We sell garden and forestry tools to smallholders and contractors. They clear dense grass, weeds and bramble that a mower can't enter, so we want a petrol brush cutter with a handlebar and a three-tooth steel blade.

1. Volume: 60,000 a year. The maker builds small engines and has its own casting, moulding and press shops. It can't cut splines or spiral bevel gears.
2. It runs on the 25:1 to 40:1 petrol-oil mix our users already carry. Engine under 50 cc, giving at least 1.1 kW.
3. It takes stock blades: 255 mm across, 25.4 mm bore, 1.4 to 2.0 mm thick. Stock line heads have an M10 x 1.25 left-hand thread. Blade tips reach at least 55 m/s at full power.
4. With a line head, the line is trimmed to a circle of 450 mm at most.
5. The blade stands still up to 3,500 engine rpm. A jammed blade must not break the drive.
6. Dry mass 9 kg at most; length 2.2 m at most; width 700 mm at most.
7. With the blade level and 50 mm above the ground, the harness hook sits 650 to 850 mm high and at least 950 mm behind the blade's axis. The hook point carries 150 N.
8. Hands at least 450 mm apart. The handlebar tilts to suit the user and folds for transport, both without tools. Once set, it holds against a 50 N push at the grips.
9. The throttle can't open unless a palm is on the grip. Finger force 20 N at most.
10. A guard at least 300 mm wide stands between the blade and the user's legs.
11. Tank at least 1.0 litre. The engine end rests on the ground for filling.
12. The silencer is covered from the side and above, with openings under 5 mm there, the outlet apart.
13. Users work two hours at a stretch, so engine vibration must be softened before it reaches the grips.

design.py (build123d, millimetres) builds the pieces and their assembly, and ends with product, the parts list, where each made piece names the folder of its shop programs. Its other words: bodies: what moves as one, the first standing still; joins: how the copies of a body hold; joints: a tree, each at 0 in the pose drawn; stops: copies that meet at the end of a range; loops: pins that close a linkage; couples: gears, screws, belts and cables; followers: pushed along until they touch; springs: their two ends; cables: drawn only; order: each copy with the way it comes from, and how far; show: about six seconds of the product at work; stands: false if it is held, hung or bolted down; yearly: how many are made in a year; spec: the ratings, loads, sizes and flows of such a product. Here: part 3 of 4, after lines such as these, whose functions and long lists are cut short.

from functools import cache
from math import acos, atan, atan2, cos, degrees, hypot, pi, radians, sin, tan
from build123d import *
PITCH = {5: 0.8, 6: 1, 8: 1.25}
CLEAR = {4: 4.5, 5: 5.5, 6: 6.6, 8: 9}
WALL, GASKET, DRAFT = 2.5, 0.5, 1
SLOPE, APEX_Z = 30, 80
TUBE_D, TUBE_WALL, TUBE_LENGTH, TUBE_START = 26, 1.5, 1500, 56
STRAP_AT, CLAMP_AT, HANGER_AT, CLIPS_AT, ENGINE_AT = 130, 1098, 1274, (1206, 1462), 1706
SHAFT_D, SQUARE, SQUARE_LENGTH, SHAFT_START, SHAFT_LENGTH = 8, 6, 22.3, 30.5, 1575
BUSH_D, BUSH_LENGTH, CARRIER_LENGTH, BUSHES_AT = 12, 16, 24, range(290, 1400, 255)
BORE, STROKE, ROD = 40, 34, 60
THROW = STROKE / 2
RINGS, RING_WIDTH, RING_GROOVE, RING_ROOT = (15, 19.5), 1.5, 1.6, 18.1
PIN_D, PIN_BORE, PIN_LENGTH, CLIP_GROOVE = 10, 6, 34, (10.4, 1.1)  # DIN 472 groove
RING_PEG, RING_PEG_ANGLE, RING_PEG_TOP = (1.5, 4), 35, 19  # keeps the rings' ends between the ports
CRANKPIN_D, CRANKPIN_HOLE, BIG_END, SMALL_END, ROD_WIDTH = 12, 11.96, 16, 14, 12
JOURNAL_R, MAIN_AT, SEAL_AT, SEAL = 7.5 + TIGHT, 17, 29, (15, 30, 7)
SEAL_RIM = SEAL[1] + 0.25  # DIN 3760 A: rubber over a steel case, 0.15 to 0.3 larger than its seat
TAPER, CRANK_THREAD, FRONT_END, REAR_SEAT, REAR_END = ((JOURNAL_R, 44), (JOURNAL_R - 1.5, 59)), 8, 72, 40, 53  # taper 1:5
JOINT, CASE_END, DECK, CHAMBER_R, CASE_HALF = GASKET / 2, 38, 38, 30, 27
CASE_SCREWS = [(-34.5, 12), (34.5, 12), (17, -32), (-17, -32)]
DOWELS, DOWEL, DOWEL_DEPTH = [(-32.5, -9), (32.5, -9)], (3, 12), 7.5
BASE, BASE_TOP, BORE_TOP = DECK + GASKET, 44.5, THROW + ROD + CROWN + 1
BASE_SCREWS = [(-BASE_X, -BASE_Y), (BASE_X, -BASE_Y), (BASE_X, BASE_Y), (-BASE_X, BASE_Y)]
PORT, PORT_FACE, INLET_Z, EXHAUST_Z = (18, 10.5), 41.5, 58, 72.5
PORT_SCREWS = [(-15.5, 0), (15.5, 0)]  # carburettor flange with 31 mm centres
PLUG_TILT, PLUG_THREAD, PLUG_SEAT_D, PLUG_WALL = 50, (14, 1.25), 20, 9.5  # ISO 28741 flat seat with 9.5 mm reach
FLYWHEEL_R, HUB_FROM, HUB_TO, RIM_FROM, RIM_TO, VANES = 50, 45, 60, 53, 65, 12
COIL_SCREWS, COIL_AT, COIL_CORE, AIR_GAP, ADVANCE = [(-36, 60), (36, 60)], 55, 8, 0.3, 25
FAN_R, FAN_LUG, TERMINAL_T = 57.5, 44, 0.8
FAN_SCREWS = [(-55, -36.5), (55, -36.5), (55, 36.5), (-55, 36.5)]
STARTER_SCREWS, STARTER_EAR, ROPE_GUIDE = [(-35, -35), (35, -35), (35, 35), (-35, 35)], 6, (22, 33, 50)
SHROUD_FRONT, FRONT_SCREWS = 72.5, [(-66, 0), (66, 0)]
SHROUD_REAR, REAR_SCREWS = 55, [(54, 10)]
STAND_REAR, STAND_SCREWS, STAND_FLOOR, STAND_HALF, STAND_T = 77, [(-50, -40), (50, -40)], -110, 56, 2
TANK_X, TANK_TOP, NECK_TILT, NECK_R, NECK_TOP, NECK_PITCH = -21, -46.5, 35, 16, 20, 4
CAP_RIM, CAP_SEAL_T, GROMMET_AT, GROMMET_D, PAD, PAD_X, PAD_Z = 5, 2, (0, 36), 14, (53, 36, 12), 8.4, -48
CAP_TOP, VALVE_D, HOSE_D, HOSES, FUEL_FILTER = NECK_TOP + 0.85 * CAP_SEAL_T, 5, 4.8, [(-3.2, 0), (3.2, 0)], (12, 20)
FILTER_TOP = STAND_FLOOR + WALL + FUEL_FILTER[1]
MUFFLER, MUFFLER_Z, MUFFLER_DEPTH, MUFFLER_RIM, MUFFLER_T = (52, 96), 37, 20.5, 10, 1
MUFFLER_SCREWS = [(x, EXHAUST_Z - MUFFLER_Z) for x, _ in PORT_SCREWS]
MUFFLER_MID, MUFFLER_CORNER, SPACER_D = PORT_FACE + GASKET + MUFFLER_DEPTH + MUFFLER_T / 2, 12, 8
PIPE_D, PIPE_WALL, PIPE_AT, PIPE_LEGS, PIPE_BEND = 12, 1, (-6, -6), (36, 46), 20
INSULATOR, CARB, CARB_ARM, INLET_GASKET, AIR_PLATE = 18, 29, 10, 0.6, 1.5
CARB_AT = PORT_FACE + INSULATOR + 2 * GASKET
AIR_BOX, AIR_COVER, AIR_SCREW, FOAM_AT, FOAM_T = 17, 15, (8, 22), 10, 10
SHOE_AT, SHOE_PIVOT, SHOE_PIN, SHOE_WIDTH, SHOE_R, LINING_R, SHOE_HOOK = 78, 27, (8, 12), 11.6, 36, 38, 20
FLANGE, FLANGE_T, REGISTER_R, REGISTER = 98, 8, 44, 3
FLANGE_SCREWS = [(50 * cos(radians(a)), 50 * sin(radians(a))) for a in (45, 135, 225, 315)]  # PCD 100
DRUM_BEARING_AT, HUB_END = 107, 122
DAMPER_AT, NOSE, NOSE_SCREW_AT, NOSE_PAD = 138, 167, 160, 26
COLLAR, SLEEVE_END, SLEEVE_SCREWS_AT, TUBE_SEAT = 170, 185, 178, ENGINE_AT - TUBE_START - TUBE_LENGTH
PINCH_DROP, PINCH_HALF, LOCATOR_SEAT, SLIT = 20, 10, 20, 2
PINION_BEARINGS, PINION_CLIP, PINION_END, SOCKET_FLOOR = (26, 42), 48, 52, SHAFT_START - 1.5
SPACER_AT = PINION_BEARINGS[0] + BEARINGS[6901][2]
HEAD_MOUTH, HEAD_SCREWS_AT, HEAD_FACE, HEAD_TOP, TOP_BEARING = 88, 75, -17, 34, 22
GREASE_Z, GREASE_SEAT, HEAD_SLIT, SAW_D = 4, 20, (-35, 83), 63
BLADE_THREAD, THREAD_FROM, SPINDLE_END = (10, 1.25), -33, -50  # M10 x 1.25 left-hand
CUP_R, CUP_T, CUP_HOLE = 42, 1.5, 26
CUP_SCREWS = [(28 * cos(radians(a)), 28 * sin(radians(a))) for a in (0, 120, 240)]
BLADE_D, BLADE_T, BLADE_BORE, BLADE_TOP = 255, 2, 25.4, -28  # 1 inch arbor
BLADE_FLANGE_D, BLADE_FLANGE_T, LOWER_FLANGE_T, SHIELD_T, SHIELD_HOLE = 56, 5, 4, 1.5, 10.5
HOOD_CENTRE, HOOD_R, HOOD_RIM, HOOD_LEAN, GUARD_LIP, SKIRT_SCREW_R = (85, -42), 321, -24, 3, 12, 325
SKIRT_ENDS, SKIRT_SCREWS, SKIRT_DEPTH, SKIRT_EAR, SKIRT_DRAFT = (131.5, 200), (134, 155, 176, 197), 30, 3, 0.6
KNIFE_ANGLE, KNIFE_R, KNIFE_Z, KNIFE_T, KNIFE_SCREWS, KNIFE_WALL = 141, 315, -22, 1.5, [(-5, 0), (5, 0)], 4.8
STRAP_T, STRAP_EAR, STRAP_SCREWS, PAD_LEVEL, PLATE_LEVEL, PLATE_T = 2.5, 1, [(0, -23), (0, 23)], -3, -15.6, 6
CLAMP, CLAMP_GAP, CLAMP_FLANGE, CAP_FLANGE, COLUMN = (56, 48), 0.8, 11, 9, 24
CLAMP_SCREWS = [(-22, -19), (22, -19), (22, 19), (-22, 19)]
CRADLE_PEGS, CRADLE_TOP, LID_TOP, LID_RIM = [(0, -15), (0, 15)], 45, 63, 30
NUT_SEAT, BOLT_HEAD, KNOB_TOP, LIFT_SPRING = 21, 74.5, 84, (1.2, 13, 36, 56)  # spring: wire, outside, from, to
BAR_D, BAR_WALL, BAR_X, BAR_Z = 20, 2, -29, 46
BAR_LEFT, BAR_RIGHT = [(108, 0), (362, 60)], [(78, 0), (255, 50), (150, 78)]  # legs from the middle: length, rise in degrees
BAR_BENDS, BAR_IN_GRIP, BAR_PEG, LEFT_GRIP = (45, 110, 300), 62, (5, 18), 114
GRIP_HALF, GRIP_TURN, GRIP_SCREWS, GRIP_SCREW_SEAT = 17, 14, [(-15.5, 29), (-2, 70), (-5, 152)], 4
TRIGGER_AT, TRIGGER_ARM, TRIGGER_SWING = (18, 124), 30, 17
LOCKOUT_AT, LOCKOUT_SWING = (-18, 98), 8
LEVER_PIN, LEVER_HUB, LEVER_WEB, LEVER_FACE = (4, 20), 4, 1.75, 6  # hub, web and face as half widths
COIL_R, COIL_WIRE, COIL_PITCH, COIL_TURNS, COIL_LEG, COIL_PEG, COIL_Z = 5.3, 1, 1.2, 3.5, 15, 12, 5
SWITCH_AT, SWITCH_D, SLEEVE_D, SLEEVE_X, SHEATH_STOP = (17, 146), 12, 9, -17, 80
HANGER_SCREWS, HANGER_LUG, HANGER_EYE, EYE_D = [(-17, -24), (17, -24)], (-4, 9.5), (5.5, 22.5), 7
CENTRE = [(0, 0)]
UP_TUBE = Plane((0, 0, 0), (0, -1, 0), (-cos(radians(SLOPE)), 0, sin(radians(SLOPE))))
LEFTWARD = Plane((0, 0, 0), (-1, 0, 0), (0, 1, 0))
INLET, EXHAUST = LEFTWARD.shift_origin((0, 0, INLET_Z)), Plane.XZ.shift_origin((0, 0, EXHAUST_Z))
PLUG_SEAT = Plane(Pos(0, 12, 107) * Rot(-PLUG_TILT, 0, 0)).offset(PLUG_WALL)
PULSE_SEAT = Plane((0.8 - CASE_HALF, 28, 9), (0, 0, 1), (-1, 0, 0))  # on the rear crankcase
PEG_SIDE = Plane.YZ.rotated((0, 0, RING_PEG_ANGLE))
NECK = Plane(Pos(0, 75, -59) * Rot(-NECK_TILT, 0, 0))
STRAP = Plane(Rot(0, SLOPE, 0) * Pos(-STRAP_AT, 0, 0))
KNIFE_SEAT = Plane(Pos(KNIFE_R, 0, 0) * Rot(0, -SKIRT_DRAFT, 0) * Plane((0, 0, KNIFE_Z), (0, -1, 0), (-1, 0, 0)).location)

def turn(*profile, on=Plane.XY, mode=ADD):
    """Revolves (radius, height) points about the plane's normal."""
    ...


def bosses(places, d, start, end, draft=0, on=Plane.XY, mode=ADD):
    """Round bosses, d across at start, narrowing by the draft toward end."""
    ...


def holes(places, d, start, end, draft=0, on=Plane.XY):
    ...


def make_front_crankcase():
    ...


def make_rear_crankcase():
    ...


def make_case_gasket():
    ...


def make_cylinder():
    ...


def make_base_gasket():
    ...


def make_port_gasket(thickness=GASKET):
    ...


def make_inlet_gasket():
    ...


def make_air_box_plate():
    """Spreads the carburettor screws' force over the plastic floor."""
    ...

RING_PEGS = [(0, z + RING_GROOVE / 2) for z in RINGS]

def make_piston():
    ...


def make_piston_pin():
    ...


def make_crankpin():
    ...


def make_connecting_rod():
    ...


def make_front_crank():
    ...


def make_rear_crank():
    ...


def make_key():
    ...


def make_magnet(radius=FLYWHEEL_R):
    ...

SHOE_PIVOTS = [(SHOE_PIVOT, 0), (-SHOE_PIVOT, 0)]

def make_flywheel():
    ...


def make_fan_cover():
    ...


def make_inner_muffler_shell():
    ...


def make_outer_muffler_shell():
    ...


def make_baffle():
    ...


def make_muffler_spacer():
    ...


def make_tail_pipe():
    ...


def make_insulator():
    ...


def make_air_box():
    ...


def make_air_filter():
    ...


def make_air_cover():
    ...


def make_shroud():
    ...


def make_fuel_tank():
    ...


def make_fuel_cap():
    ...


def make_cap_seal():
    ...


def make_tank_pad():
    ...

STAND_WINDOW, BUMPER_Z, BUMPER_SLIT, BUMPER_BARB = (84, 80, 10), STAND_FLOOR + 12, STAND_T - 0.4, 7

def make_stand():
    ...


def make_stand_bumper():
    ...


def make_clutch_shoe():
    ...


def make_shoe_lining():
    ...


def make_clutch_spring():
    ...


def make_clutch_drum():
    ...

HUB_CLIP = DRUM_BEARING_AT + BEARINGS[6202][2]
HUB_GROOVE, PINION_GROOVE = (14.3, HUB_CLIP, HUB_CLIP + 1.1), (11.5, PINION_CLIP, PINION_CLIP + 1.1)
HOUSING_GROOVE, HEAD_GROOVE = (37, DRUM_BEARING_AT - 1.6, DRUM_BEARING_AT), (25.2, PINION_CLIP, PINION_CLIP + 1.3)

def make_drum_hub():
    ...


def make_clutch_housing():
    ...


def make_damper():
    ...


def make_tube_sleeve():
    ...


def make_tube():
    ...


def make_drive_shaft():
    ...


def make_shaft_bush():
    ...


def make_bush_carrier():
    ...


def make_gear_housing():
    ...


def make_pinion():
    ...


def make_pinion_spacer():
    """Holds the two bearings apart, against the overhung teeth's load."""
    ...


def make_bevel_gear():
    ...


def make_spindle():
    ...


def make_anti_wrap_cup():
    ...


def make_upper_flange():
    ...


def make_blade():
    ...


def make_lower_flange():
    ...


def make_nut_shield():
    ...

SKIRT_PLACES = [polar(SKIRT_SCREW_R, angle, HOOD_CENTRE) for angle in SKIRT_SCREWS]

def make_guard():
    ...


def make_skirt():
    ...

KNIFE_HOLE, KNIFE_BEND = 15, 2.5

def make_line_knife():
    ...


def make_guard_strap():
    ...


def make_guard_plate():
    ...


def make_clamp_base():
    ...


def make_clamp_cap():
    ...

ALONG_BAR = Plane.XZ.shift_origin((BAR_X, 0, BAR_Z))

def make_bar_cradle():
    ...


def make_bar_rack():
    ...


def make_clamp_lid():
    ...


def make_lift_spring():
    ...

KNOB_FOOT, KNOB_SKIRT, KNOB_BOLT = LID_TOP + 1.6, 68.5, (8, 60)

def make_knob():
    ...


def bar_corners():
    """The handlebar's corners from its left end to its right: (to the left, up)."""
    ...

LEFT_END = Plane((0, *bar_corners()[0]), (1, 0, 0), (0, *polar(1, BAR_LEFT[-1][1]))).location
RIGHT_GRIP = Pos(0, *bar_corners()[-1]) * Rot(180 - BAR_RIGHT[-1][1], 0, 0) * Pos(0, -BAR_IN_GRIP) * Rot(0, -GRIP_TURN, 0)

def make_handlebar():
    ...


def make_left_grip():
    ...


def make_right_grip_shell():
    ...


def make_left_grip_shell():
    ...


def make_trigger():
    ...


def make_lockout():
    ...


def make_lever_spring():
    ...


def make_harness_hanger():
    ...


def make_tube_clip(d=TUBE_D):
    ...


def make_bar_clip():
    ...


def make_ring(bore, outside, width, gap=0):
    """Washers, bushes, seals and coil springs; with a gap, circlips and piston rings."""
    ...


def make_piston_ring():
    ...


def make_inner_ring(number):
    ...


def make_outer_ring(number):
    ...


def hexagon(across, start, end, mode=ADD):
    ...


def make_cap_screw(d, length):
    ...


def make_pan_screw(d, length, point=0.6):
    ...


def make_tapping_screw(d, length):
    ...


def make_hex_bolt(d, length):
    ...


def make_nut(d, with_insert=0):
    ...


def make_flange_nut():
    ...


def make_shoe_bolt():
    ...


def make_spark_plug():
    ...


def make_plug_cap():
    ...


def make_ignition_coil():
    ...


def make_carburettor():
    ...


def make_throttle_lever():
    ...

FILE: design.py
def make_recoil_starter():
    with BuildPart() as part:
        with BuildSketch():
            for x, y in STARTER_SCREWS:
                SlotCenterPoint((0.9 * x, 0.9 * y), (x, y), 11)
        extrude(amount=STARTER_EAR)
        turn((0, 0), (44.5, 0), (43, 44, 8), (0, 44))
        holes(CENTRE, 83, 0, 21)
        holes(STARTER_SCREWS, CLEAR[5], 0, STARTER_EAR)
        bosses([ROPE_GUIDE[:2]], 14, 25, ROPE_GUIDE[2] + 7, 2, LEFTWARD)
        holes([ROPE_GUIDE[:2]], 9.3, ROPE_GUIDE[2], 70, on=LEFTWARD)
    return part.part


def make_starter_handle():
    with BuildPart() as part:
        bosses(CENTRE, 9, 0, 16)
        with BuildSketch(Plane.XZ.shift_origin((0, 0, 16))):
            SlotOverall(58, 16)
        extrude(amount=7, both=True)
    return part.part


def make_starter_pulley():
    with BuildPart() as part:
        turn((CRANK_THREAD / 2, 0), (26, 0), (26, 18), (23, 18), (23, 4), (9, 4), (9, 11), (CRANK_THREAD / 2, 11))
    return part.part


def rubber_plug(hole):
    """A plug for a moulded wall: barb below, flange above, and a waist that the hole squeezes by an eighth."""
    waist = hole / 2 / 0.875
    turn((0, -WALL - 3), (hole / 2, -WALL - 3), (waist + 0.8, -WALL), (waist, -WALL), (waist, 0), (waist + 2, 0), (waist + 2, 2), (0, 2))


def make_grommet():
    with BuildPart() as part:
        rubber_plug(GROMMET_D)
        holes(HOSES, HOSE_D - 0.6, -6, 3)
    return part.part


def make_vent_valve():
    with BuildPart() as part:
        rubber_plug(VALVE_D)
    return part.part


def hose_barb(root):
    return [(1.5, root), (1.5, root + 4), (2, root + 4), (1.4, root + 7), (0, root + 7)]


def make_fuel_filter():
    d, length = FUEL_FILTER
    with BuildPart() as part:
        turn((0, 0), (d / 2, 0), (d / 2, length), *hose_barb(length))
    return part.part


def make_pulse_nipple():
    with BuildPart() as part:
        turn((0, -5), (2.5, -5), (2.5, 3), *hose_barb(3))
        hexagon(7, 0, 3)
        holes(CENTRE, 2, -5, 10)
    return part.part


def make_earth_terminal():
    with BuildPart() as part:
        add(make_ring(5.3, 10, TERMINAL_T))
        with Locations((4.5, 0)):
            Box(7, 3.5, 3, align=(Align.MIN, Align.CENTER, Align.MIN))
    return part.part


def make_stop_switch():
    with BuildPart() as part:
        turn((0, -14), (SWITCH_D / 2 - 0.5, -14), (SWITCH_D / 2 + 0.4, -WALL - 0.1), (SWITCH_D / 2 - 0.1, -WALL - 0.1), (SWITCH_D / 2 - 0.1, 0),
             (7.5, 0), (7.5, 1.5), (4.6, 1.5), (4.6, -4), (0, -4))
    return part.part


def make_stop_button():
    with BuildPart() as part:
        turn((0, -2), (4.5, -2), (4.5, 6, 1.5), (0, 6))
    return part.part


# Places

HEAD = Pos(0, 0, APEX_Z)
RIG = HEAD * Rot(0, SLOPE, 0)  # x runs down the tube
TUBE = HEAD * UP_TUBE.location  # z runs up the tube
ENGINE = RIG * Pos(-ENGINE_AT, 0, 0)
FRONT = ENGINE * Plane.YZ.location  # z runs forward along the crankshaft
REAR = FRONT * Rot(0, 180, 0)
STARTER_HANDLE = REAR * Pos(0, 0, CASE_END) * LEFTWARD.location * Pos(*ROPE_GUIDE)
PISTON = ENGINE * Pos(0, 0, THROW + ROD)
SMALL_EYE = FRONT * Pos(0, THROW + ROD)
INTAKE = ENGINE * INLET.location
AIR = INTAKE * Pos(0, 0, CARB_AT + CARB + GASKET)
THROTTLE = ENGINE * Pos(0, CARB_AT + CARB / 2, INLET_Z + 16) * Rot(0, 0, 27)
SILENCER = ENGINE * Pos(0, -MUFFLER_MID, MUFFLER_Z) * Plane.XZ.location
PLUG = ENGINE * PLUG_SEAT.location
TANK = ENGINE * Pos(TANK_X, 0, 0)
GUARD_MOUNT = HEAD * STRAP.location
GUARD_SKIRT = HEAD * Pos(*HOOD_CENTRE, HOOD_RIM) * Rot(0, 0, KNIFE_ANGLE)
KNIFE_MOUNT = GUARD_SKIRT * KNIFE_SEAT.location
HANGER = RIG * Pos(-HANGER_AT, 0, 0)
POST = RIG * Pos(-CLAMP_AT, 0, 0)
BAR = POST * Pos(BAR_X, 0, BAR_Z)
GRIP = BAR * RIGHT_GRIP
BAR_CLIP = BAR * Pos(0, *bar_corners()[2]) * Rot(90 - BAR_RIGHT[1][1], 0, 0) * Pos(0, 0, 72) * Rot(0, 0, 225)
TUBE_CLIPS = [TUBE * Pos(0, 0, at) * Rot(0, 0, 225) for at in CLIPS_AT]
TRIGGER_SPRING = GRIP * Pos(*TRIGGER_AT, COIL_Z) * Rot(0, 0, -90)
LOCKOUT_SPRING = GRIP * Pos(*LOCKOUT_AT, -COIL_Z) * Rot(0, 180, -90)
SWITCH = GRIP * Pos(*SWITCH_AT, -GRIP_HALF) * Rot(180, 0, 0)
FLIP = Rot(180, 0, 0)
SHOES = [FRONT * Pos(0, 0, SHOE_AT + 0.2 + SHOE_WIDTH) * Rot(0, 0, a) * FLIP for a in (0, 180)]  # they trail, and so slip at 6 N m at 6,500 rpm


def at(frame, z, x=0, y=0):
    return frame * Pos(x, y, z)


if __name__ == "__main__":
    nut_seat = BLADE_TOP - BLADE_T - LOWER_FLANGE_T - SHIELD_T
    assembly = Compound(children=[
        FRONT * make_front_crankcase(),  # Front crankcase
        REAR * make_rear_crankcase(),  # Rear crankcase

        REAR * PULSE_SEAT.location * make_pulse_nipple(),  # Pulse nipple
        at(FRONT, -JOINT) * make_case_gasket(),  # Case gasket
        *[at(FRONT, -DOWEL[1] / 2, *p) * make_ring(0, *DOWEL) for p in DOWELS],  # Case dowel
        *[at(REAR, CASE_END, *p) * make_cap_screw(5, 50) for p in CASE_SCREWS],  # Case screw
        *[at(side, MAIN_AT) * make_outer_ring(6202) for side in (FRONT, REAR)],  # Main bearing outer
        *[at(side, MAIN_AT) * make_inner_ring(6202) for side in (FRONT, REAR)],  # Main bearing inner
        *[at(side, SEAL_AT) * make_ring(SEAL[0], SEAL_RIM, SEAL[2]) for side in (FRONT, REAR)],  # Crank seal

        FRONT * make_front_crank(),  # Front crank
        REAR * make_rear_crank(),  # Rear crank
        at(FRONT, 0, 0, THROW) * make_crankpin(),  # Crankpin
        at(FRONT, 0, 0, THROW) * make_connecting_rod(),  # Connecting rod
        at(FRONT, -5, 0, THROW) * make_ring(CRANKPIN_D + 0.04, BIG_END, 10),  # Big end bearing
        at(SMALL_EYE, -ROD_WIDTH / 2) * make_ring(PIN_D + 0.03, SMALL_END, ROD_WIDTH),  # Small end bearing
        PISTON * make_piston(),  # Piston
        *[at(PISTON * PEG_SIDE.location, RING_PEG_TOP - RING_PEG[1], *p) * make_ring(0, *RING_PEG) for p in RING_PEGS],  # Ring peg
        *[at(PISTON, z + 0.05) * Rot(0, 0, RING_PEG_ANGLE) * make_piston_ring() for z in RINGS],  # Piston ring
        SMALL_EYE * make_piston_pin(),  # Piston pin
        *[at(side, PIN_LENGTH / 2 + 0.05, 0, THROW + ROD) * make_ring(7.8, CLIP_GROOVE[0], 1, 2.5) for side in (FRONT, REAR)],  # Piston pin circlip
        at(ENGINE, DECK) * make_base_gasket(),  # Base gasket
        ENGINE * make_cylinder(),  # Cylinder
        *[at(ENGINE, BASE_TOP, *p) * make_cap_screw(5, 16) for p in BASE_SCREWS],  # Cylinder screw
        PLUG * make_spark_plug(),  # Spark plug
        PLUG * Rot(0, 0, 90) * make_plug_cap(),  # Plug cap
        FRONT * make_key(),  # Flywheel key
        FRONT * make_flywheel(),  # Flywheel
        FRONT * make_magnet(),  # Magnet
        at(FRONT, HUB_TO) * make_flange_nut(),  # Flywheel nut
        FRONT * make_ignition_coil(),  # Ignition coil
        *[at(FRONT, COIL_AT + COIL_CORE, *p) * make_cap_screw(5, 20) for p in COIL_SCREWS],  # Coil screw
        FRONT * make_fan_cover(),  # Fan cover
        at(FRONT, FAN_LUG, *FAN_SCREWS[2]) * make_earth_terminal(),  # Earth terminal
        *[at(FRONT, FAN_LUG + t, *p) * make_cap_screw(5, 16) for p, t in zip(FAN_SCREWS, (STAND_T, STAND_T, TERMINAL_T, 0))],  # Fan cover screw
        at(ENGINE * EXHAUST.location, PORT_FACE) * make_port_gasket(),  # Port gasket
        at(SILENCER * Rot(0, 180, 0), MUFFLER_T / 2) * make_inner_muffler_shell(),  # Inner muffler shell
        at(SILENCER, -MUFFLER_T / 2) * make_baffle(),  # Baffle
        at(SILENCER, MUFFLER_T / 2) * make_outer_muffler_shell(),  # Outer muffler shell
        *[at(SILENCER, MUFFLER_T / 2 - MUFFLER_DEPTH, *p) * make_muffler_spacer() for p in MUFFLER_SCREWS],  # Muffler spacer
        at(SILENCER, 3, *PIPE_AT) * make_tail_pipe(),  # Tail pipe
        *[at(SILENCER, MUFFLER_T / 2 + MUFFLER_DEPTH, *p) * make_cap_screw(5, 55) for p in MUFFLER_SCREWS],  # Muffler screw
        at(INTAKE, PORT_FACE + (GASKET - INLET_GASKET) / 2) * make_inlet_gasket(),  # Inlet gasket
        at(INTAKE, PORT_FACE + GASKET) * make_insulator(),  # Insulator
        at(INTAKE, CARB_AT) * make_carburettor(),  # Carburettor
        THROTTLE * make_throttle_lever(),  # Throttle lever
        *[at(INTAKE, z) * make_port_gasket() for z in (CARB_AT - GASKET, CARB_AT + CARB)],  # Carburettor gasket
        AIR * make_air_box(),  # Air box
        at(AIR, WALL) * make_air_box_plate(),  # Air box plate
        *[at(AIR, WALL + AIR_PLATE, *p) * make_cap_screw(5, 60) for p in PORT_SCREWS],  # Carburettor screw
        at(AIR, FOAM_AT) * make_air_filter(),  # Air filter
        at(AIR, AIR_BOX) * make_air_cover(),  # Air cover
        at(AIR, AIR_BOX + 5 + WALL, *AIR_SCREW) * make_tapping_screw(4.2, 16),  # Air cover screw
        at(REAR, REAR_SEAT) * make_starter_pulley(),  # Starter pulley
        at(REAR, CASE_END) * make_recoil_starter(),  # Recoil starter
        STARTER_HANDLE * make_starter_handle(),  # Starter handle
        *[at(REAR, CASE_END + STARTER_EAR, *p) * make_cap_screw(5, 16) for p in STARTER_SCREWS],  # Starter screw
        ENGINE * make_shroud(),  # Shroud
        *[at(FRONT, SHROUD_FRONT + 4, *p) * make_pan_screw(5, 12) for p in FRONT_SCREWS],  # Shroud screw
        *[at(REAR, SHROUD_REAR + 4, *p) * make_pan_screw(5, 12) for p in REAR_SCREWS],  # Shroud screw
        TANK * make_fuel_tank(),  # Fuel tank
        TANK * NECK.location * make_fuel_cap(),  # Fuel cap
        at(TANK * NECK.location, CAP_TOP - CAP_SEAL_T) * make_cap_seal(),  # Cap seal
        at(TANK * NECK.location, CAP_TOP + WALL) * make_vent_valve(),  # Vent valve
        at(TANK, STAND_FLOOR + WALL, *GROMMET_AT) * make_fuel_filter(),  # Fuel filter
        at(TANK, TANK_TOP, *GROMMET_AT) * make_grommet(),  # Hose grommet
        at(ENGINE, PAD_Z, PAD_X) * make_tank_pad(),  # Tank pad
        ENGINE * make_stand(),  # Stand
        *[at(REAR, STAND_REAR + STAND_T, *p) * make_pan_screw(5, 12) for p in STAND_SCREWS],  # Stand screw
        *[at(ENGINE, BUMPER_Z, FAN_LUG + STAND_T / 2, side * STAND_HALF) * Rot(-90 * side, 0, 0) * make_stand_bumper() for side in (-1, 1)],  # Stand bumper
        *[place * make_clutch_shoe() for place in SHOES],  # Clutch shoe
        *[place * make_shoe_lining() for place in SHOES],  # Shoe lining
        *[at(FRONT, SHOE_AT, *p) * make_shoe_bolt() for p in SHOE_PIVOTS],  # Shoe bolt
        at(FRONT, SHOE_AT + 6, 0, SHOE_HOOK) * Rot(90, 0, 0) * make_clutch_spring(),  # Clutch spring
        at(FRONT, FLANGE) * make_clutch_drum(),  # Clutch drum
        FRONT * make_drum_hub(),  # Drum hub
        at(FRONT, DRUM_BEARING_AT) * make_outer_ring(6202),  # Drum bearing outer
        at(FRONT, DRUM_BEARING_AT) * make_inner_ring(6202),  # Drum bearing inner
        at(FRONT, HUB_CLIP) * make_ring(HUB_GROOVE[0], 22.6, 1, 2),  # Hub circlip
        at(FRONT, DRUM_BEARING_AT - 1.5) * make_ring(30.5, HOUSING_GROOVE[0], 1.5, 8),  # Housing circlip
        FRONT * make_clutch_housing(),  # Clutch housing
        *[at(FRONT, FLANGE + FLANGE_T, *p) * make_cap_screw(6, 20) for p in FLANGE_SCREWS],  # Housing screw
        FRONT * make_damper(),  # Damper
        at(FRONT, NOSE_SCREW_AT, 0, -NOSE_PAD) * Rot(90, 0, 0) * make_pan_screw(5, 12),  # Damper screw
        FRONT * make_tube_sleeve(),  # Tube sleeve
        at(FRONT, SLEEVE_SCREWS_AT, -PINCH_HALF, -PINCH_DROP) * Rot(0, -90, 0) * make_cap_screw(5, 20),  # Pinch screw
        at(TUBE, HEAD_SCREWS_AT, PINCH_HALF, -PINCH_DROP) * Rot(0, 90, 0) * make_cap_screw(5, 20),  # Pinch screw
        at(FRONT, SLEEVE_SCREWS_AT, LOCATOR_SEAT) * Rot(0, 90, 0) * make_pan_screw(5, 10),  # Locating screw
        at(TUBE, HEAD_SCREWS_AT, -LOCATOR_SEAT) * Rot(0, -90, 0) * make_pan_screw(5, 10),  # Locating screw
        at(TUBE, TUBE_START) * make_tube(),  # Tube
        at(TUBE, SHAFT_START) * make_drive_shaft(),  # Drive shaft
        *[at(TUBE, z) * make_shaft_bush() for z in BUSHES_AT],  # Shaft bush
        *[at(TUBE, z) * make_bush_carrier() for z in BUSHES_AT],  # Bush carrier
        HEAD * make_gear_housing(),  # Gear housing
        at(HEAD, GREASE_Z, 0, -GREASE_SEAT) * Rot(90, 0, 0) * make_hex_bolt(6, 6),  # Grease screw
        TUBE * make_pinion(),  # Pinion
        *[at(TUBE, z) * make_outer_ring(6901) for z in PINION_BEARINGS],  # Pinion bearing outer
        *[at(TUBE, z) * make_inner_ring(6901) for z in PINION_BEARINGS],  # Pinion bearing inner
        at(TUBE, SPACER_AT) * make_pinion_spacer(),  # Pinion spacer
        at(TUBE, PINION_CLIP) * make_ring(PINION_GROOVE[0], 14.1, 1, 2),  # Pinion circlip
        at(TUBE, PINION_CLIP) * make_ring(20.2, HEAD_GROOVE[0], 1.2, 6),  # Head circlip
        HEAD * make_bevel_gear(),  # Bevel gear
        HEAD * make_spindle(),  # Spindle
        at(HEAD, TOP_BEARING) * make_outer_ring(608),  # Top bearing outer
        at(HEAD, TOP_BEARING) * make_inner_ring(608),  # Top bearing inner
        at(HEAD, HEAD_FACE) * make_outer_ring(6201),  # Lower bearing outer
        at(HEAD, HEAD_FACE) * make_inner_ring(6201),  # Lower bearing inner
        at(HEAD, HEAD_FACE - CUP_T) * make_anti_wrap_cup(),  # Anti wrap cup
        *[at(HEAD, HEAD_FACE - CUP_T, *p) * FLIP * make_pan_screw(5, 8) for p in CUP_SCREWS],  # Cup screw
        at(HEAD, BLADE_TOP) * make_upper_flange(),  # Upper flange
        at(HEAD, BLADE_TOP - BLADE_T) * make_blade(),  # Blade
        at(HEAD, nut_seat + SHIELD_T) * make_lower_flange(),  # Lower flange
        at(HEAD, nut_seat) * make_nut_shield(),  # Nut shield
        at(HEAD, nut_seat) * FLIP * make_nut(10, 11.4),  # Blade nut
        HEAD * make_guard(),  # Guard
        GUARD_MOUNT * make_guard_strap(),  # Guard strap
        at(GUARD_MOUNT, PLATE_LEVEL - PLATE_T) * make_guard_plate(),  # Guard plate
        *[at(GUARD_MOUNT, STRAP_EAR + STRAP_T, *p) * make_cap_screw(6, 25) for p in STRAP_SCREWS],  # Guard screw
        GUARD_SKIRT * make_skirt(),  # Skirt
        *[at(HEAD, HOOD_RIM - SKIRT_EAR, *p) * FLIP * make_tapping_screw(4.2, 13) for p in SKIRT_PLACES],  # Skirt screw
        at(KNIFE_MOUNT, 0, KNIFE_HOLE) * Rot(0, -90, 0) * make_line_knife(),  # Line knife
        *[at(KNIFE_MOUNT, -KNIFE_WALL, *p) * FLIP * make_pan_screw(4, 12) for p in KNIFE_SCREWS],  # Knife screw
        *[at(KNIFE_MOUNT, KNIFE_T, *p) * make_nut(4, 5) for p in KNIFE_SCREWS],  # Knife nut
        HANGER * make_harness_hanger(),  # Harness hanger
        *[at(HANGER, HANGER_LUG[0], *p) * FLIP * make_tapping_screw(3.5, 13) for p in HANGER_SCREWS],  # Hanger screw
        POST * make_clamp_base(),  # Clamp base
        POST * FLIP * make_clamp_cap(),  # Clamp cap
        *[at(POST * FLIP, CAP_FLANGE, *p) * make_cap_screw(5, 20) for p in CLAMP_SCREWS],  # Clamp screw
        at(POST, NUT_SEAT - 6.8) * make_nut(8),  # Clamp nut
        POST * make_bar_cradle(),  # Bar cradle
        at(POST, LIFT_SPRING[2]) * make_lift_spring(),  # Lift spring
        POST * make_clamp_lid(),  # Clamp lid
        at(POST, LID_TOP) * make_ring(8.4, 16, 1.6),  # Knob washer
        POST * make_knob(),  # Knob
        at(POST, BOLT_HEAD) * make_hex_bolt(*KNOB_BOLT),  # Knob bolt
        BAR * make_handlebar(),  # Handlebar
        POST * make_bar_rack(),  # Bar rack
        at(BAR * LEFT_END, 4 - LEFT_GRIP) * make_left_grip(),  # Left grip
        GRIP * make_right_grip_shell(),  # Right grip shell
        GRIP * make_left_grip_shell(),  # Left grip shell
        *[at(GRIP, -GRIP_SCREW_SEAT, *p) * FLIP * make_tapping_screw(3.5, 13) for p in GRIP_SCREWS],  # Grip screw

        *[at(GRIP, -LEVER_PIN[1] / 2, *p) * make_ring(0, *LEVER_PIN) for p in (TRIGGER_AT, LOCKOUT_AT)],  # Lever pin
        at(GRIP, 0, *TRIGGER_AT) * make_trigger(),  # Trigger
        at(GRIP, 0, *LOCKOUT_AT) * make_lockout(),  # Lockout
        *[place * make_lever_spring() for place in (TRIGGER_SPRING, LOCKOUT_SPRING)],  # Lever spring
        SWITCH * make_stop_switch(),  # Stop switch
        SWITCH * make_stop_button(),  # Stop button
        *[place * make_tube_clip() for place in TUBE_CLIPS],  # Tube clip

        BAR_CLIP * make_bar_clip(),  # Bar clip
    ])


def made(material, finish, *names, **more):
    return {name: {"folder": name.lower().replace(" ", "_"), "material": material, "finish": finish, **more} for name in names}


def bought(what, *names, **more):
    return {name: {"bought": what, "finish": "zinc steel", **more} for name in names}


def thread(male, d, pitch, start, end, **more):
    return [{"male": male, "d": d, "pitch": pitch, "from": [0, 0, start], "to": [0, 0, end], **more}]


ORANGE, BLACK, CAST, HARD = "#fa4a10 plastic", "black plastic", "aluminium A380", "case-hardening steel 16MnCr5"
PIECES = {
    **made(CAST, "aluminium", "Front crankcase", "Rear crankcase", "Cylinder", "Piston", "Flywheel", "Fan cover", "Clutch housing", "Tube sleeve",
           "Clamp base", "Clamp cap", "Bar cradle", "Clamp lid"),
    **made("aluminium A356", "aluminium", "Gear housing"),
    **made("aluminium 6061-T6", "aluminium", "Tube", "Handlebar"),
    **made(HARD, "steel", "Front crank", "Rear crank", "Crankpin", "Connecting rod", "Piston pin", "Pinion", "Bevel gear", "Spindle"),
    **made(HARD, "blackened steel", "Drum hub"),
    **made("alloy steel 42CrMo4", "steel", "Drive shaft"),
    **made("steel DC01", "blackened steel", "Clutch drum"),
    **made("mild steel S235", "blackened steel", "Muffler spacer"),
    **made("mild steel S235", "black paint", "Tail pipe"),
    **made("steel DC01", "black paint", "Inner muffler shell", "Outer muffler shell", "Baffle", "Stand", "Anti wrap cup"),
    **made("steel DC01", "zinc steel", "Nut shield", "Lower flange", "Air box plate"),
    **made("structural steel S355", "zinc steel", "Guard strap", "Guard plate"),
    **made("zinc", "zinc", "Bar rack"),
    **made("spring steel", "black paint", "Blade"),
    **made("steel C45", "black paint", "Line knife"),
    **made("spring steel", "steel", "Clutch spring", "Lift spring", "Lever spring"),
    **made("sintered steel", "blackened steel", "Clutch shoe", "Upper flange"),
    **made("sintered bronze", "bronze", "Shaft bush"),
    **made("bakelite", "brown plastic", "Shoe lining", "Insulator"),  # the lining is a friction compound bound with this resin
    **made("PA6-GF30", ORANGE, "Shroud", "Harness hanger", "Trigger", "Lockout"),
    **made("PA6-GF30", BLACK, "Knob", "Right grip shell", "Left grip shell"),
    **made("PP", ORANGE, "Guard"),
    **made("PP", BLACK, "Skirt", "Air box", "Air cover"),
    **made("PA6", BLACK, "Tube clip", "Bar clip", flexible=True),
    **made("HDPE", "#e6e8e4 plastic", "Fuel tank"),
    **made("HDPE", BLACK, "Fuel cap"),
    **made("TPE", "black rubber", "Left grip"),
    **made("rubber NBR", "black rubber", "Damper", "Bush carrier", "Cap seal", "Tank pad", "Stand bumper"),
    **made("foam", "foam", "Air filter"),  # fuel-proof open-cell polyurethane, oiled
    **made("card", "card", "Case gasket", "Carburettor gasket"),  # aramid fibre jointing for petrol and 250 C
    **made("aluminium 3003-H14", "aluminium", "Base gasket", "Port gasket"),  # faced with graphite on both sides
    **made("rubber FKM", "black rubber", "Inlet gasket"),
    **made("free-cutting steel 11SMnPb30", "steel", "Pinion spacer"),
    # Screws that go into metal, the shoe bolts and the pulse nipple carry a heat-proof locking patch that their names leave out
    **bought("ISO4762 M5x16", "Cylinder screw", "Fan cover screw", "Starter screw"),
    **bought("ISO4762 M5x20", "Coil screw", "Pinch screw", "Clamp screw"),
    **bought("ISO4762 M5x50", "Case screw"),
    **bought("ISO4762 M5x55", "Muffler screw"),
    **bought("ISO4762 M5x60", "Carburettor screw"),
    **bought("ISO4762 M6x20", "Housing screw"),
    **bought("ISO4762 M6x25", "Guard screw"),
    **bought("ISO7045 M5x8", "Cup screw"),
    **bought("ISO7045 M5x10", "Locating screw"),
    **bought("ISO7045 M5x12", "Shroud screw", "Stand screw", "Damper screw"),
    **bought("ISO4017 M6x6", "Grease screw"),
    **bought("ISO4017 M8x60", "Knob bolt"),
    **bought("ISO7045 M4x12", "Knife screw"),
    **bought("ISO10511 M4", "Knife nut"),
    **bought("TAPPING 3.5x13", "Grip screw", "Hanger screw"),
    **bought("TAPPING 4.2x13", "Skirt screw"),
    **bought("TAPPING 4.2x16", "Air cover screw"),
    **bought("ISO4032 M8", "Clamp nut"),
    **bought("ISO7089 M8", "Knob washer"),
    **bought("serrated flange nut DIN 6923 M8", "Flywheel nut", material="steel", threads=thread(False, CRANK_THREAD, PITCH[8], 0, 8)),
    **bought("ISO2338 3x12", "Case dowel", finish="steel"),
    **bought("ISO2338 4x20", "Lever pin", finish="steel"),
    **bought("open ball bearing 6202-C4", "Main bearing outer", "Main bearing inner", material="steel", finish="steel"),  # the seats take up 0.02 of its play
    **bought("sealed ball bearing 6202-2RS", "Drum bearing outer", "Drum bearing inner", material="steel", finish="steel"),
    **bought("BEARING 6901", "Pinion bearing outer", "Pinion bearing inner", finish="steel"),
    **bought("BEARING 608", "Top bearing outer", "Top bearing inner", finish="steel"),
    **bought("sealed ball bearing 6201-2RS", "Lower bearing outer", "Lower bearing inner", material="steel", finish="steel"),
    **bought("left-hand lock nut M10 x 1.25", "Blade nut", material="steel", threads=thread(False, *BLADE_THREAD, 0, 11.4, left=True)),
    **bought("shoulder screw ISO 7379 8 x 12, M6", "Shoe bolt", material="steel", finish="blackened steel", threads=thread(True, 6, 1, 0, -11)),
    **bought("needle bearing HK1210, 12 x 16 x 10", "Big end bearing", material="steel", finish="steel"),
    **bought("needle bearing HK1012, 10 x 14 x 12", "Small end bearing", material="steel", finish="steel"),
    **bought("radial shaft seal 15 x 30 x 7", "Crank seal", material="rubber FKM", finish="black rubber"),
    **bought("piston ring 40 x 1.5", "Piston ring", material="cast iron", finish="blackened steel", flexible=True),
    **bought("spring pin ISO 8752 1.5 x 4", "Ring peg", material="spring steel", finish="steel"),
    **bought("parallel key DIN 6885 3 x 3 x 10", "Flywheel key", material="steel", finish="steel"),
    **{name: {"bought": f"circlip {size}", "material": "spring steel", "finish": "blackened steel", "flexible": True} for name, size in (
        ("Piston pin circlip", "DIN 472 10 x 1"), ("Hub circlip", "DIN 471 15 x 1"), ("Housing circlip", "DIN 472 35 x 1.5"),
        ("Pinion circlip", "without lugs, SW 12 x 1"), ("Head circlip", "DIN 472 24 x 1.2"))},  # the pinion's ring turns inside the lugs of the head's
    **bought("flywheel magnet with pole shoes", "Magnet", material="steel", finish="steel"),
    **bought("magneto ignition module with lead", "Ignition coil", material="steel", finish=BLACK, grams=140),
    **bought("spark plug M14 x 1.25", "Spark plug", material="steel", finish="steel", grams=35, threads=thread(True, *PLUG_THREAD, 0, -PLUG_WALL)),
    **bought("spark plug cap", "Plug cap", material="silicone", finish="black rubber"),
    **bought("diaphragm carburettor 13 mm with primer, choke, spring and cable adjuster", "Carburettor", "Throttle lever", material="aluminium", finish="aluminium"),
    **bought("recoil starter with rope, handle and pawl pulley", "Recoil starter", material="PA6", finish=ORANGE, grams=200),
    **bought("recoil starter with rope, handle and pawl pulley", "Starter handle", material="PA6", finish=BLACK),
    **bought("recoil starter with rope, handle and pawl pulley", "Starter pulley", material="aluminium", finish="aluminium",
             threads=thread(False, CRANK_THREAD, PITCH[8], 0, 11)),
    **bought("hose nipple M5 for a 3 mm bore", "Pulse nipple", material="brass", finish="brass", threads=thread(True, 5, PITCH[5], 0, -5)),
    **bought("push-in duckbill tank vent, lets air in and no fuel out", "Vent valve", material="rubber FKM", finish="black rubber"),
    **bought("weighted fuel filter 12 x 20", "Fuel filter", material="bronze", finish="bronze", grams=12),
    **bought("ring terminal M5", "Earth terminal", material="brass", finish="brass"),
    **bought("two-hole fuel hose grommet", "Hose grommet", material="rubber NBR", finish="black rubber"),
    **bought("snap-in push switch 12 mm, 250 V 1 A", "Stop switch", material="PA6", finish=BLACK),
    **bought("snap-in push switch 12 mm, 250 V 1 A", "Stop button", material="PA6", finish=ORANGE),
}


def spot(frame, x=0, y=0, z=0):
    return list((frame * Pos(x, y, z)).position)


def way(frame, x=0, y=0, z=0):
    return list((frame * Pos(x, y, z)).position - frame.position)


def copies(*names):
    """Copies by name: "Screw" is the first, "Screw-2" the second, "Screw*4" all four."""
    found = []
    for name in names:
        name, _, count = name.partition("*")
        found += [name] if "-" in name else [f"{name}-{k + 1}" for k in range(int(count or 1))]
    return found


def join(how, *pairs):
    return [[a, b, how] for first, second in pairs for a, b in zip(copies(first), copies(second) * 5)]


def hinge(name, on, frame, x=0, y=0, z=0, **more):
    return {"name": name, "type": "hinge", "on": on, "moves": name, "at": spot(frame, x, y, z), "axis": way(frame, z=1), **more}


def put(names, side=None, travel=60, **more):
    step = {"put": [names] if names[0] == "@" else copies(*names.split(", ")), **more}
    return {**step, "from": side, "travel": travel} if side else step


def group(name, *steps):
    return {"group": name, "steps": list(steps)}


def cable(d, finish, *through):
    return {"d": d, "finish": finish, "through": [[body, spot(frame, *p), way(frame, *heading)] for body, frame, p, heading in through]}


FORE, AFT, LEFT, RIGHT, ABOVE, BELOW = (way(RIG, *v) for v in ((1, 0, 0), (-1, 0, 0), (0, 1, 0), (0, -1, 0), (0, 0, 1), (0, 0, -1)))
UP, DOWN, INBOARD, FILLER = [0, 0, 1], [0, 0, -1], way(GRIP, z=-1), way(TANK * NECK.location, z=1)
SHOE_SWING, THROTTLE_SWING, BUTTON_TRAVEL = 2.1, 54, 2

BODIES = {
    "frame": copies("Tube"),
    "crank": copies("Front crank", "Rear crank", "Crankpin", "Main bearing inner*2", "Flywheel key", "Flywheel", "Magnet", "Flywheel nut",
                    "Starter pulley", "Shoe bolt*2", "Clutch spring"),
    "rod": copies("Connecting rod", "Big end bearing", "Small end bearing"),
    "piston": copies("Piston", "Piston ring*2", "Ring peg*2", "Piston pin", "Piston pin circlip*2"),
    **{f"shoe {k}": copies(f"Clutch shoe-{k}", f"Shoe lining-{k}") for k in (1, 2)},
    "shaft": copies("Drive shaft", "Clutch drum", "Drum hub", "Drum bearing inner", "Hub circlip", "Pinion", "Pinion bearing inner*2", "Pinion spacer",
                    "Pinion circlip"),
    "spindle": copies("Spindle", "Bevel gear", "Top bearing inner", "Lower bearing inner", "Upper flange", "Blade", "Lower flange", "Nut shield", "Blade nut"),
    "knob": copies("Knob", "Knob bolt"), "cap": copies("Fuel cap", "Cap seal", "Vent valve"), "rope": copies("Starter handle"),
    "cradle": copies("Bar cradle", "Lift spring"), "lid": copies("Clamp lid", "Knob washer"), "filter": copies("Fuel filter"),
    "bar": copies("Handlebar", "Bar rack", "Left grip", "Right grip shell", "Left grip shell", "Grip screw*3", "Lever pin*2", "Lever spring*2",
                  "Stop switch", "Bar clip"),
    "trigger": copies("Trigger"), "lockout": copies("Lockout"), "throttle": copies("Throttle lever"), "stop": copies("Stop button"),
}

JOINS = [
    # Bushes, bumpers, grommet and vent also snap behind lips or barbs, and the plug cap clips on the plug's terminal
    *join("press", ("Crankpin", "Front crank"), ("Crankpin", "Rear crank"), ("Big end bearing", "Connecting rod"), ("Small end bearing", "Connecting rod"),
          ("Ring peg*2", "Piston"), ("Case dowel*2", "Rear crankcase"), ("Crank seal-1", "Front crankcase"), ("Crank seal-2", "Rear crankcase"),
          ("Main bearing outer-1", "Front crankcase"), ("Main bearing outer-2", "Rear crankcase"),
          ("Main bearing inner-1", "Front crank"), ("Main bearing inner-2", "Rear crank"),
          ("Drum bearing outer", "Clutch housing"), ("Drum bearing inner", "Drum hub"),
          ("Pinion bearing outer*2", "Gear housing"), ("Pinion bearing inner*2", "Pinion"),
          ("Top bearing outer", "Gear housing"), ("Top bearing inner", "Spindle"), ("Lower bearing outer", "Gear housing"), ("Lower bearing inner", "Spindle"),
          ("Shaft bush*5", "Bush carrier*5"), ("Bush carrier*5", "Tube"), ("Damper", "Clutch housing"), ("Tube sleeve", "Damper"), ("Left grip", "Handlebar"),
          ("Stand bumper*2", "Stand"), ("Hose grommet", "Fuel tank"), ("Vent valve", "Fuel cap"), ("Air filter", "Air box"), ("Plug cap", "Spark plug")),
    *join("weld", ("Drum hub", "Clutch drum"), ("Baffle", "Inner muffler shell"), ("Outer muffler shell", "Baffle"), ("Tail pipe", "Outer muffler shell")),
    *join("overmould", ("Flywheel", "Magnet"), ("Knob", "Knob bolt")),  # the magnet is cast in and magnetised afterwards
    *join("glue", ("Shoe lining*2", "Clutch shoe*2")),
    *join("clamp", ("Tube sleeve", "Tube"), ("Gear housing", "Tube"), ("Harness hanger", "Tube"), ("Clamp base", "Tube"), ("Guard strap", "Tube"),
          ("Tube clip*2", "Tube"), ("Bar clip", "Handlebar")),
    *join("snap", ("Stop switch", "Left grip shell")),
]

JOINTS = [
    hinge("crank", "frame", FRONT),
    hinge("rod", "crank", FRONT, y=THROW),
    {**hinge("piston", "frame", PISTON), "type": "slide", "range": [-STROKE, 0]},
    # The shoes swing out against their spring, and from 4,150 rpm their linings drive the drum
    *[hinge(f"shoe {k + 1}", "crank", FRONT, *p, SHOE_AT, range=[0, SHOE_SWING]) for k, p in enumerate(SHOE_PIVOTS)],
    hinge("shaft", "frame", FRONT, z=DRUM_BEARING_AT),
    hinge("spindle", "frame", HEAD),
    {**hinge("knob", "frame", POST, z=NUT_SEAT), "type": "screw", "pitch": PITCH[8], "range": [0, 2160], "comes_out": True},
    {**hinge("cap", "frame", TANK * NECK.location, z=NECK_TOP), "type": "screw", "pitch": NECK_PITCH, "range": [0, 1440], "comes_out": True},
    # The weighted filter swings on the whole length of its hose, and so stays in the fuel
    {**hinge("filter", "frame", TANK, *GROMMET_AT, FILTER_TOP), "type": "ball", "slack": True},
    # Three turns of the knob free the teeth and the keys: the bar tilts, folds down, or is lifted and swung along the tube
    {**hinge("cradle", "frame", POST, z=COLUMN), "type": "turn-slide", "range": {"slide": [0, 3.5], "turn": [-90, 0]}, "comes_out": True,
     "after": {"knob": 1080, "cradle.slide": 3.5}, "holds_by": copies("Bar cradle", "Clamp base")},
    {**hinge("lid", "cradle", POST, z=CRADLE_TOP), "type": "slide", "range": [0, 7.5], "after": {"knob": 2160}, "comes_out": True},
    # The rack's teeth lock the bar every 10 degrees, to 20 each side of upright; the jaws alone hold it folded
    hinge("bar", "cradle", POST * ALONG_BAR.location, range=[-90, 20], after={"knob": 1080}, holds_by=copies("Clamp lid", "Handlebar")),
    # The handle leaves its socket on the rope; the starter's pawl turns the crank on the way out, and its spring winds the rope in
    {**hinge("rope", "frame", STARTER_HANDLE), "type": "slide", "range": [0, 700], "comes_out": True, "holds_by": copies("Recoil starter", "Starter handle")},
    hinge("lockout", "bar", GRIP, *LOCKOUT_AT, range=[0, LOCKOUT_SWING]),
    hinge("trigger", "bar", GRIP, *TRIGGER_AT, range=[-TRIGGER_SWING, 0], after={"lockout": LOCKOUT_SWING}),
    hinge("throttle", "frame", THROTTLE, range=[-THROTTLE_SWING, 0]),
    {**hinge("stop", "bar", SWITCH), "type": "slide", "range": [-BUTTON_TRAVEL, 0]},
]

STOPS = [{"joint": joint, "at": value, "between": copies(*pair)} for joint, value, *pair in (
    ("shoe 1", 0, "Clutch shoe-1", "Clutch shoe-2"), ("shoe 1", SHOE_SWING, "Shoe lining-1", "Clutch drum"),
    ("shoe 2", 0, "Clutch shoe-2", "Clutch shoe-1"), ("shoe 2", SHOE_SWING, "Shoe lining-2", "Clutch drum"),
    ("trigger", 0, "Trigger", "Right grip shell"), ("trigger", -TRIGGER_SWING, "Trigger", "Right grip shell"),
    ("lockout", 0, "Lockout", "Right grip shell"), ("lockout", LOCKOUT_SWING, "Lockout", "Right grip shell"))]

ENGINE_ORDER = [
    group("rod", put("Connecting rod"), put("Big end bearing, Small end bearing", FORE)),
    group("crankshaft", put("Rear crank"), put("Crankpin", FORE), put("@rod", FORE), put("Front crank", FORE)),
    group("front case", put("Front crankcase"), put("Main bearing outer-1, Main bearing inner-1", AFT)),
    group("piston", put("Piston"), put("Ring peg*2", way(PISTON * PEG_SIDE.location, z=1)), put("Piston ring*2", ABOVE), put("Piston pin circlip-1", FORE)),
    group("flywheel", put("Magnet"), put("Flywheel", FORE)),
    *[group(f"shoe {k}", put(f"Clutch shoe-{k}"), put(f"Shoe lining-{k}", side)) for k, side in ((1, BELOW), (2, ABOVE))],
    group("muffler", put("Inner muffler shell"), put("Baffle", RIGHT), put("Muffler spacer*2", RIGHT), put("Outer muffler shell", RIGHT), put("Tail pipe", RIGHT)),
    group("cap", put("Fuel cap"), put("Cap seal", [-v for v in FILLER]), put("Vent valve", FILLER)),
    group("tank", put("Stand"), put("Stand bumper-1", RIGHT), put("Stand bumper-2", LEFT), put("Fuel tank", ABOVE, 100), put("Fuel filter", ABOVE, 80),
          put("Hose grommet, Tank pad", ABOVE), put("@cap", FILLER, 30, lead=NECK_PITCH, at=spot(TANK * NECK.location))),
    put("Rear crankcase"), put("Case dowel*2", FORE), put("Main bearing outer-2, Main bearing inner-2", FORE), put("Case gasket", FORE),
    # Each journal is drawn in by its thread, against a sleeve that bears on the inner ring through the empty seat of the seal
    put("@crankshaft", FORE, 80), put("@front case", FORE, 100), put("Case screw*4", AFT, 110),
    # The seals slide over a guide cone on the shaft, and a shouldered drift sets their depth
    put("Crank seal-2", AFT), put("Crank seal-1", FORE), put("Pulse nipple", LEFT),
    put("Base gasket", ABOVE, 80), put("@piston", ABOVE), put("Piston pin", AFT, 110), put("Piston pin circlip-2", AFT, 80),
    put("Cylinder", ABOVE, 90), put("Cylinder screw*4", ABOVE, 110), put("Spark plug", way(PLUG, z=1)),
    put("Flywheel key", ABOVE, 140), put("@flywheel", FORE), put("Flywheel nut", FORE),
    put("Ignition coil", FORE), put("Coil screw*2", FORE),
    put("@shoe 1", FORE), put("@shoe 2", FORE), put("Shoe bolt*2", FORE), put("Clutch spring", FORE),
    put("Fan cover", FORE, 80), put("@tank", BELOW, 100), put("Earth terminal", FORE, 90), put("Fan cover screw*4", FORE, 90), put("Stand screw*2", AFT),
    put("Port gasket", RIGHT, 90), put("@muffler", RIGHT, 90), put("Muffler screw*2", RIGHT, 100),
    put("Recoil starter, Starter pulley, Starter handle", AFT), put("Starter screw*4", AFT, 80),
    put("Shroud", ABOVE, 190), put("Shroud screw*2", FORE), put("Shroud screw-3", AFT), put("Plug cap", way(PLUG, z=1)),
    *[put(names, LEFT, 100) for names in ("Inlet gasket", "Insulator", "Carburettor gasket-1", "Carburettor, Throttle lever", "Carburettor gasket-2",
                                          "Air box", "Air box plate", "Carburettor screw*2", "Air filter", "Air cover", "Air cover screw")],
]

ORDER = [
    group("pinion", put("Pinion"), put("Pinion bearing outer-1, Pinion bearing inner-1", AFT), put("Pinion spacer", AFT),
          put("Pinion bearing outer-2, Pinion bearing inner-2", AFT), put("Pinion circlip", AFT)),
    group("spindle", put("Spindle"), put("Bevel gear", UP), put("Top bearing outer, Top bearing inner", UP), put("Lower bearing outer, Lower bearing inner", DOWN)),
    group("gearhead", put("Gear housing"), put("@spindle", DOWN, 70), put("@pinion", AFT, 100), put("Head circlip", AFT, 80), put("Grease screw", RIGHT),
          put("Anti wrap cup", DOWN), put("Cup screw*3", DOWN)),
    group("drum", put("Drum hub"), put("Clutch drum", AFT)),
    group("clutch housing", put("Clutch housing"), put("Drum bearing outer, Drum bearing inner", AFT), put("Housing circlip", AFT), put("@drum", AFT),
          put("Hub circlip", FORE, 70), put("Damper", FORE), put("Tube sleeve", FORE), put("Damper screw", BELOW)),
    group("clamp", put("Clamp base"), put("Clamp nut", BELOW)),
    group("knob", put("Knob bolt"), put("Knob", ABOVE)),
    group("switch", put("Left grip shell"), put("Stop switch, Stop button", INBOARD)),
    group("handlebar", put("Right grip shell"), put("Lever pin*2", INBOARD), put("Lever spring-1", INBOARD), put("Trigger", INBOARD), put("Lockout", INBOARD),
          put("Lever spring-2", INBOARD), put("Handlebar", INBOARD), put("@switch", INBOARD), put("Grip screw*3", INBOARD),
          put("Left grip", way(BAR * LEFT_END, z=1), 130), put("Bar clip", way(BAR_CLIP, x=1))),
    group("guard", put("Guard"), put("Skirt", DOWN), put("Skirt screw*4", DOWN, 80), put("Line knife", way(KNIFE_MOUNT, z=1)),
          put("Knife screw*2", way(KNIFE_MOUNT, z=-1)), put("Knife nut*2", way(KNIFE_MOUNT, z=1))),
    *[group(f"bush {k}", put(f"Bush carrier-{k}"), put(f"Shaft bush-{k}", FORE)) for k in range(1, 6)],
    group("tube", put("Tube"), *[put(f"@bush {k + 1}", FORE, BUSHES_AT[k]) for k in reversed(range(5))], put("Harness hanger", AFT, 330),
          put("Hanger screw*2", BELOW)),
    *ENGINE_ORDER,
    put("@clutch housing", FORE), put("Housing screw*4", FORE, 120), put("@tube", FORE), put("Drive shaft", FORE, SHAFT_LENGTH), put("@gearhead", FORE, 100),
    put("Locating screw*2", LEFT), put("Pinch screw*2", RIGHT),
    put("@clamp", ABOVE), put("Clamp cap", BELOW), put("Clamp screw*4", BELOW),
    *[put(names, ABOVE, 80) for names in ("Bar cradle", "Lift spring", "@handlebar", "Bar rack", "Clamp lid", "Knob washer", "@knob")],
    put("Tube clip*2", way(TUBE_CLIPS[0], x=1)),
    put("@guard", BELOW), put("Guard plate", BELOW), put("Guard strap", ABOVE), put("Guard screw*2", ABOVE),
    *[put(name, DOWN) for name in ("Upper flange", "Blade", "Lower flange", "Nut shield", "Blade nut")],
]

IN_BAR_CLIP, IN_TUBE_CLIP = ((BAR_D + SLEEVE_D) / 2, 0, 0), ((TUBE_D + SLEEVE_D) / 2, 0, 0)
NIPPLE_X, SHEATH_END = TRIGGER_AT[0] - TRIGGER_ARM, (22.5, CARB_AT + CARB / 2 + CARB_ARM - 1, INLET_Z + 20)
SLEEVE_RUN = [("bar", GRIP, (SLEEVE_X, 4, 0), (0, -1, 0)), ("bar", GRIP, (-15, -70, 10), (0, -1, -0.1)), ("bar", BAR_CLIP, IN_BAR_CLIP, (0, 0, -1)),
              ("frame", POST, (-44, -48, 8), (-0.1, 1, -0.9)), ("frame", POST, (-58, 0, -21), (-0.8, 1, 0)), ("frame", TUBE_CLIPS[0], IN_TUBE_CLIP, (0, 0, 1)),
              ("frame", HANGER, (0, 17, -17), (-1, 0, 0)), ("frame", TUBE_CLIPS[1], IN_TUBE_CLIP, (0, 0, 1)), ("frame", ENGINE, (175, 25, -25), (-1, 0.2, -0.2)),
              ("frame", ENGINE, (76, 68, -43), (-1, 0.5, 0)), ("frame", ENGINE, (50, 81, -10), (0, 0, 1)), ("frame", ENGINE, (50, 78, 25), (0, 0, 1))]
LOOM = [("bar", GRIP, (-21.5, 29, 3), (0, -1, 0)), *SLEEVE_RUN]
SHEATH_RUN = [("bar", GRIP, (NIPPLE_X, SHEATH_STOP - 1.2, 3), (0, -1, 0)), *LOOM, ("frame", ENGINE, (38, 80, 58), (-0.2, 0.1, 1)),
              ("frame", ENGINE, SHEATH_END, (-1, 0, 0))]
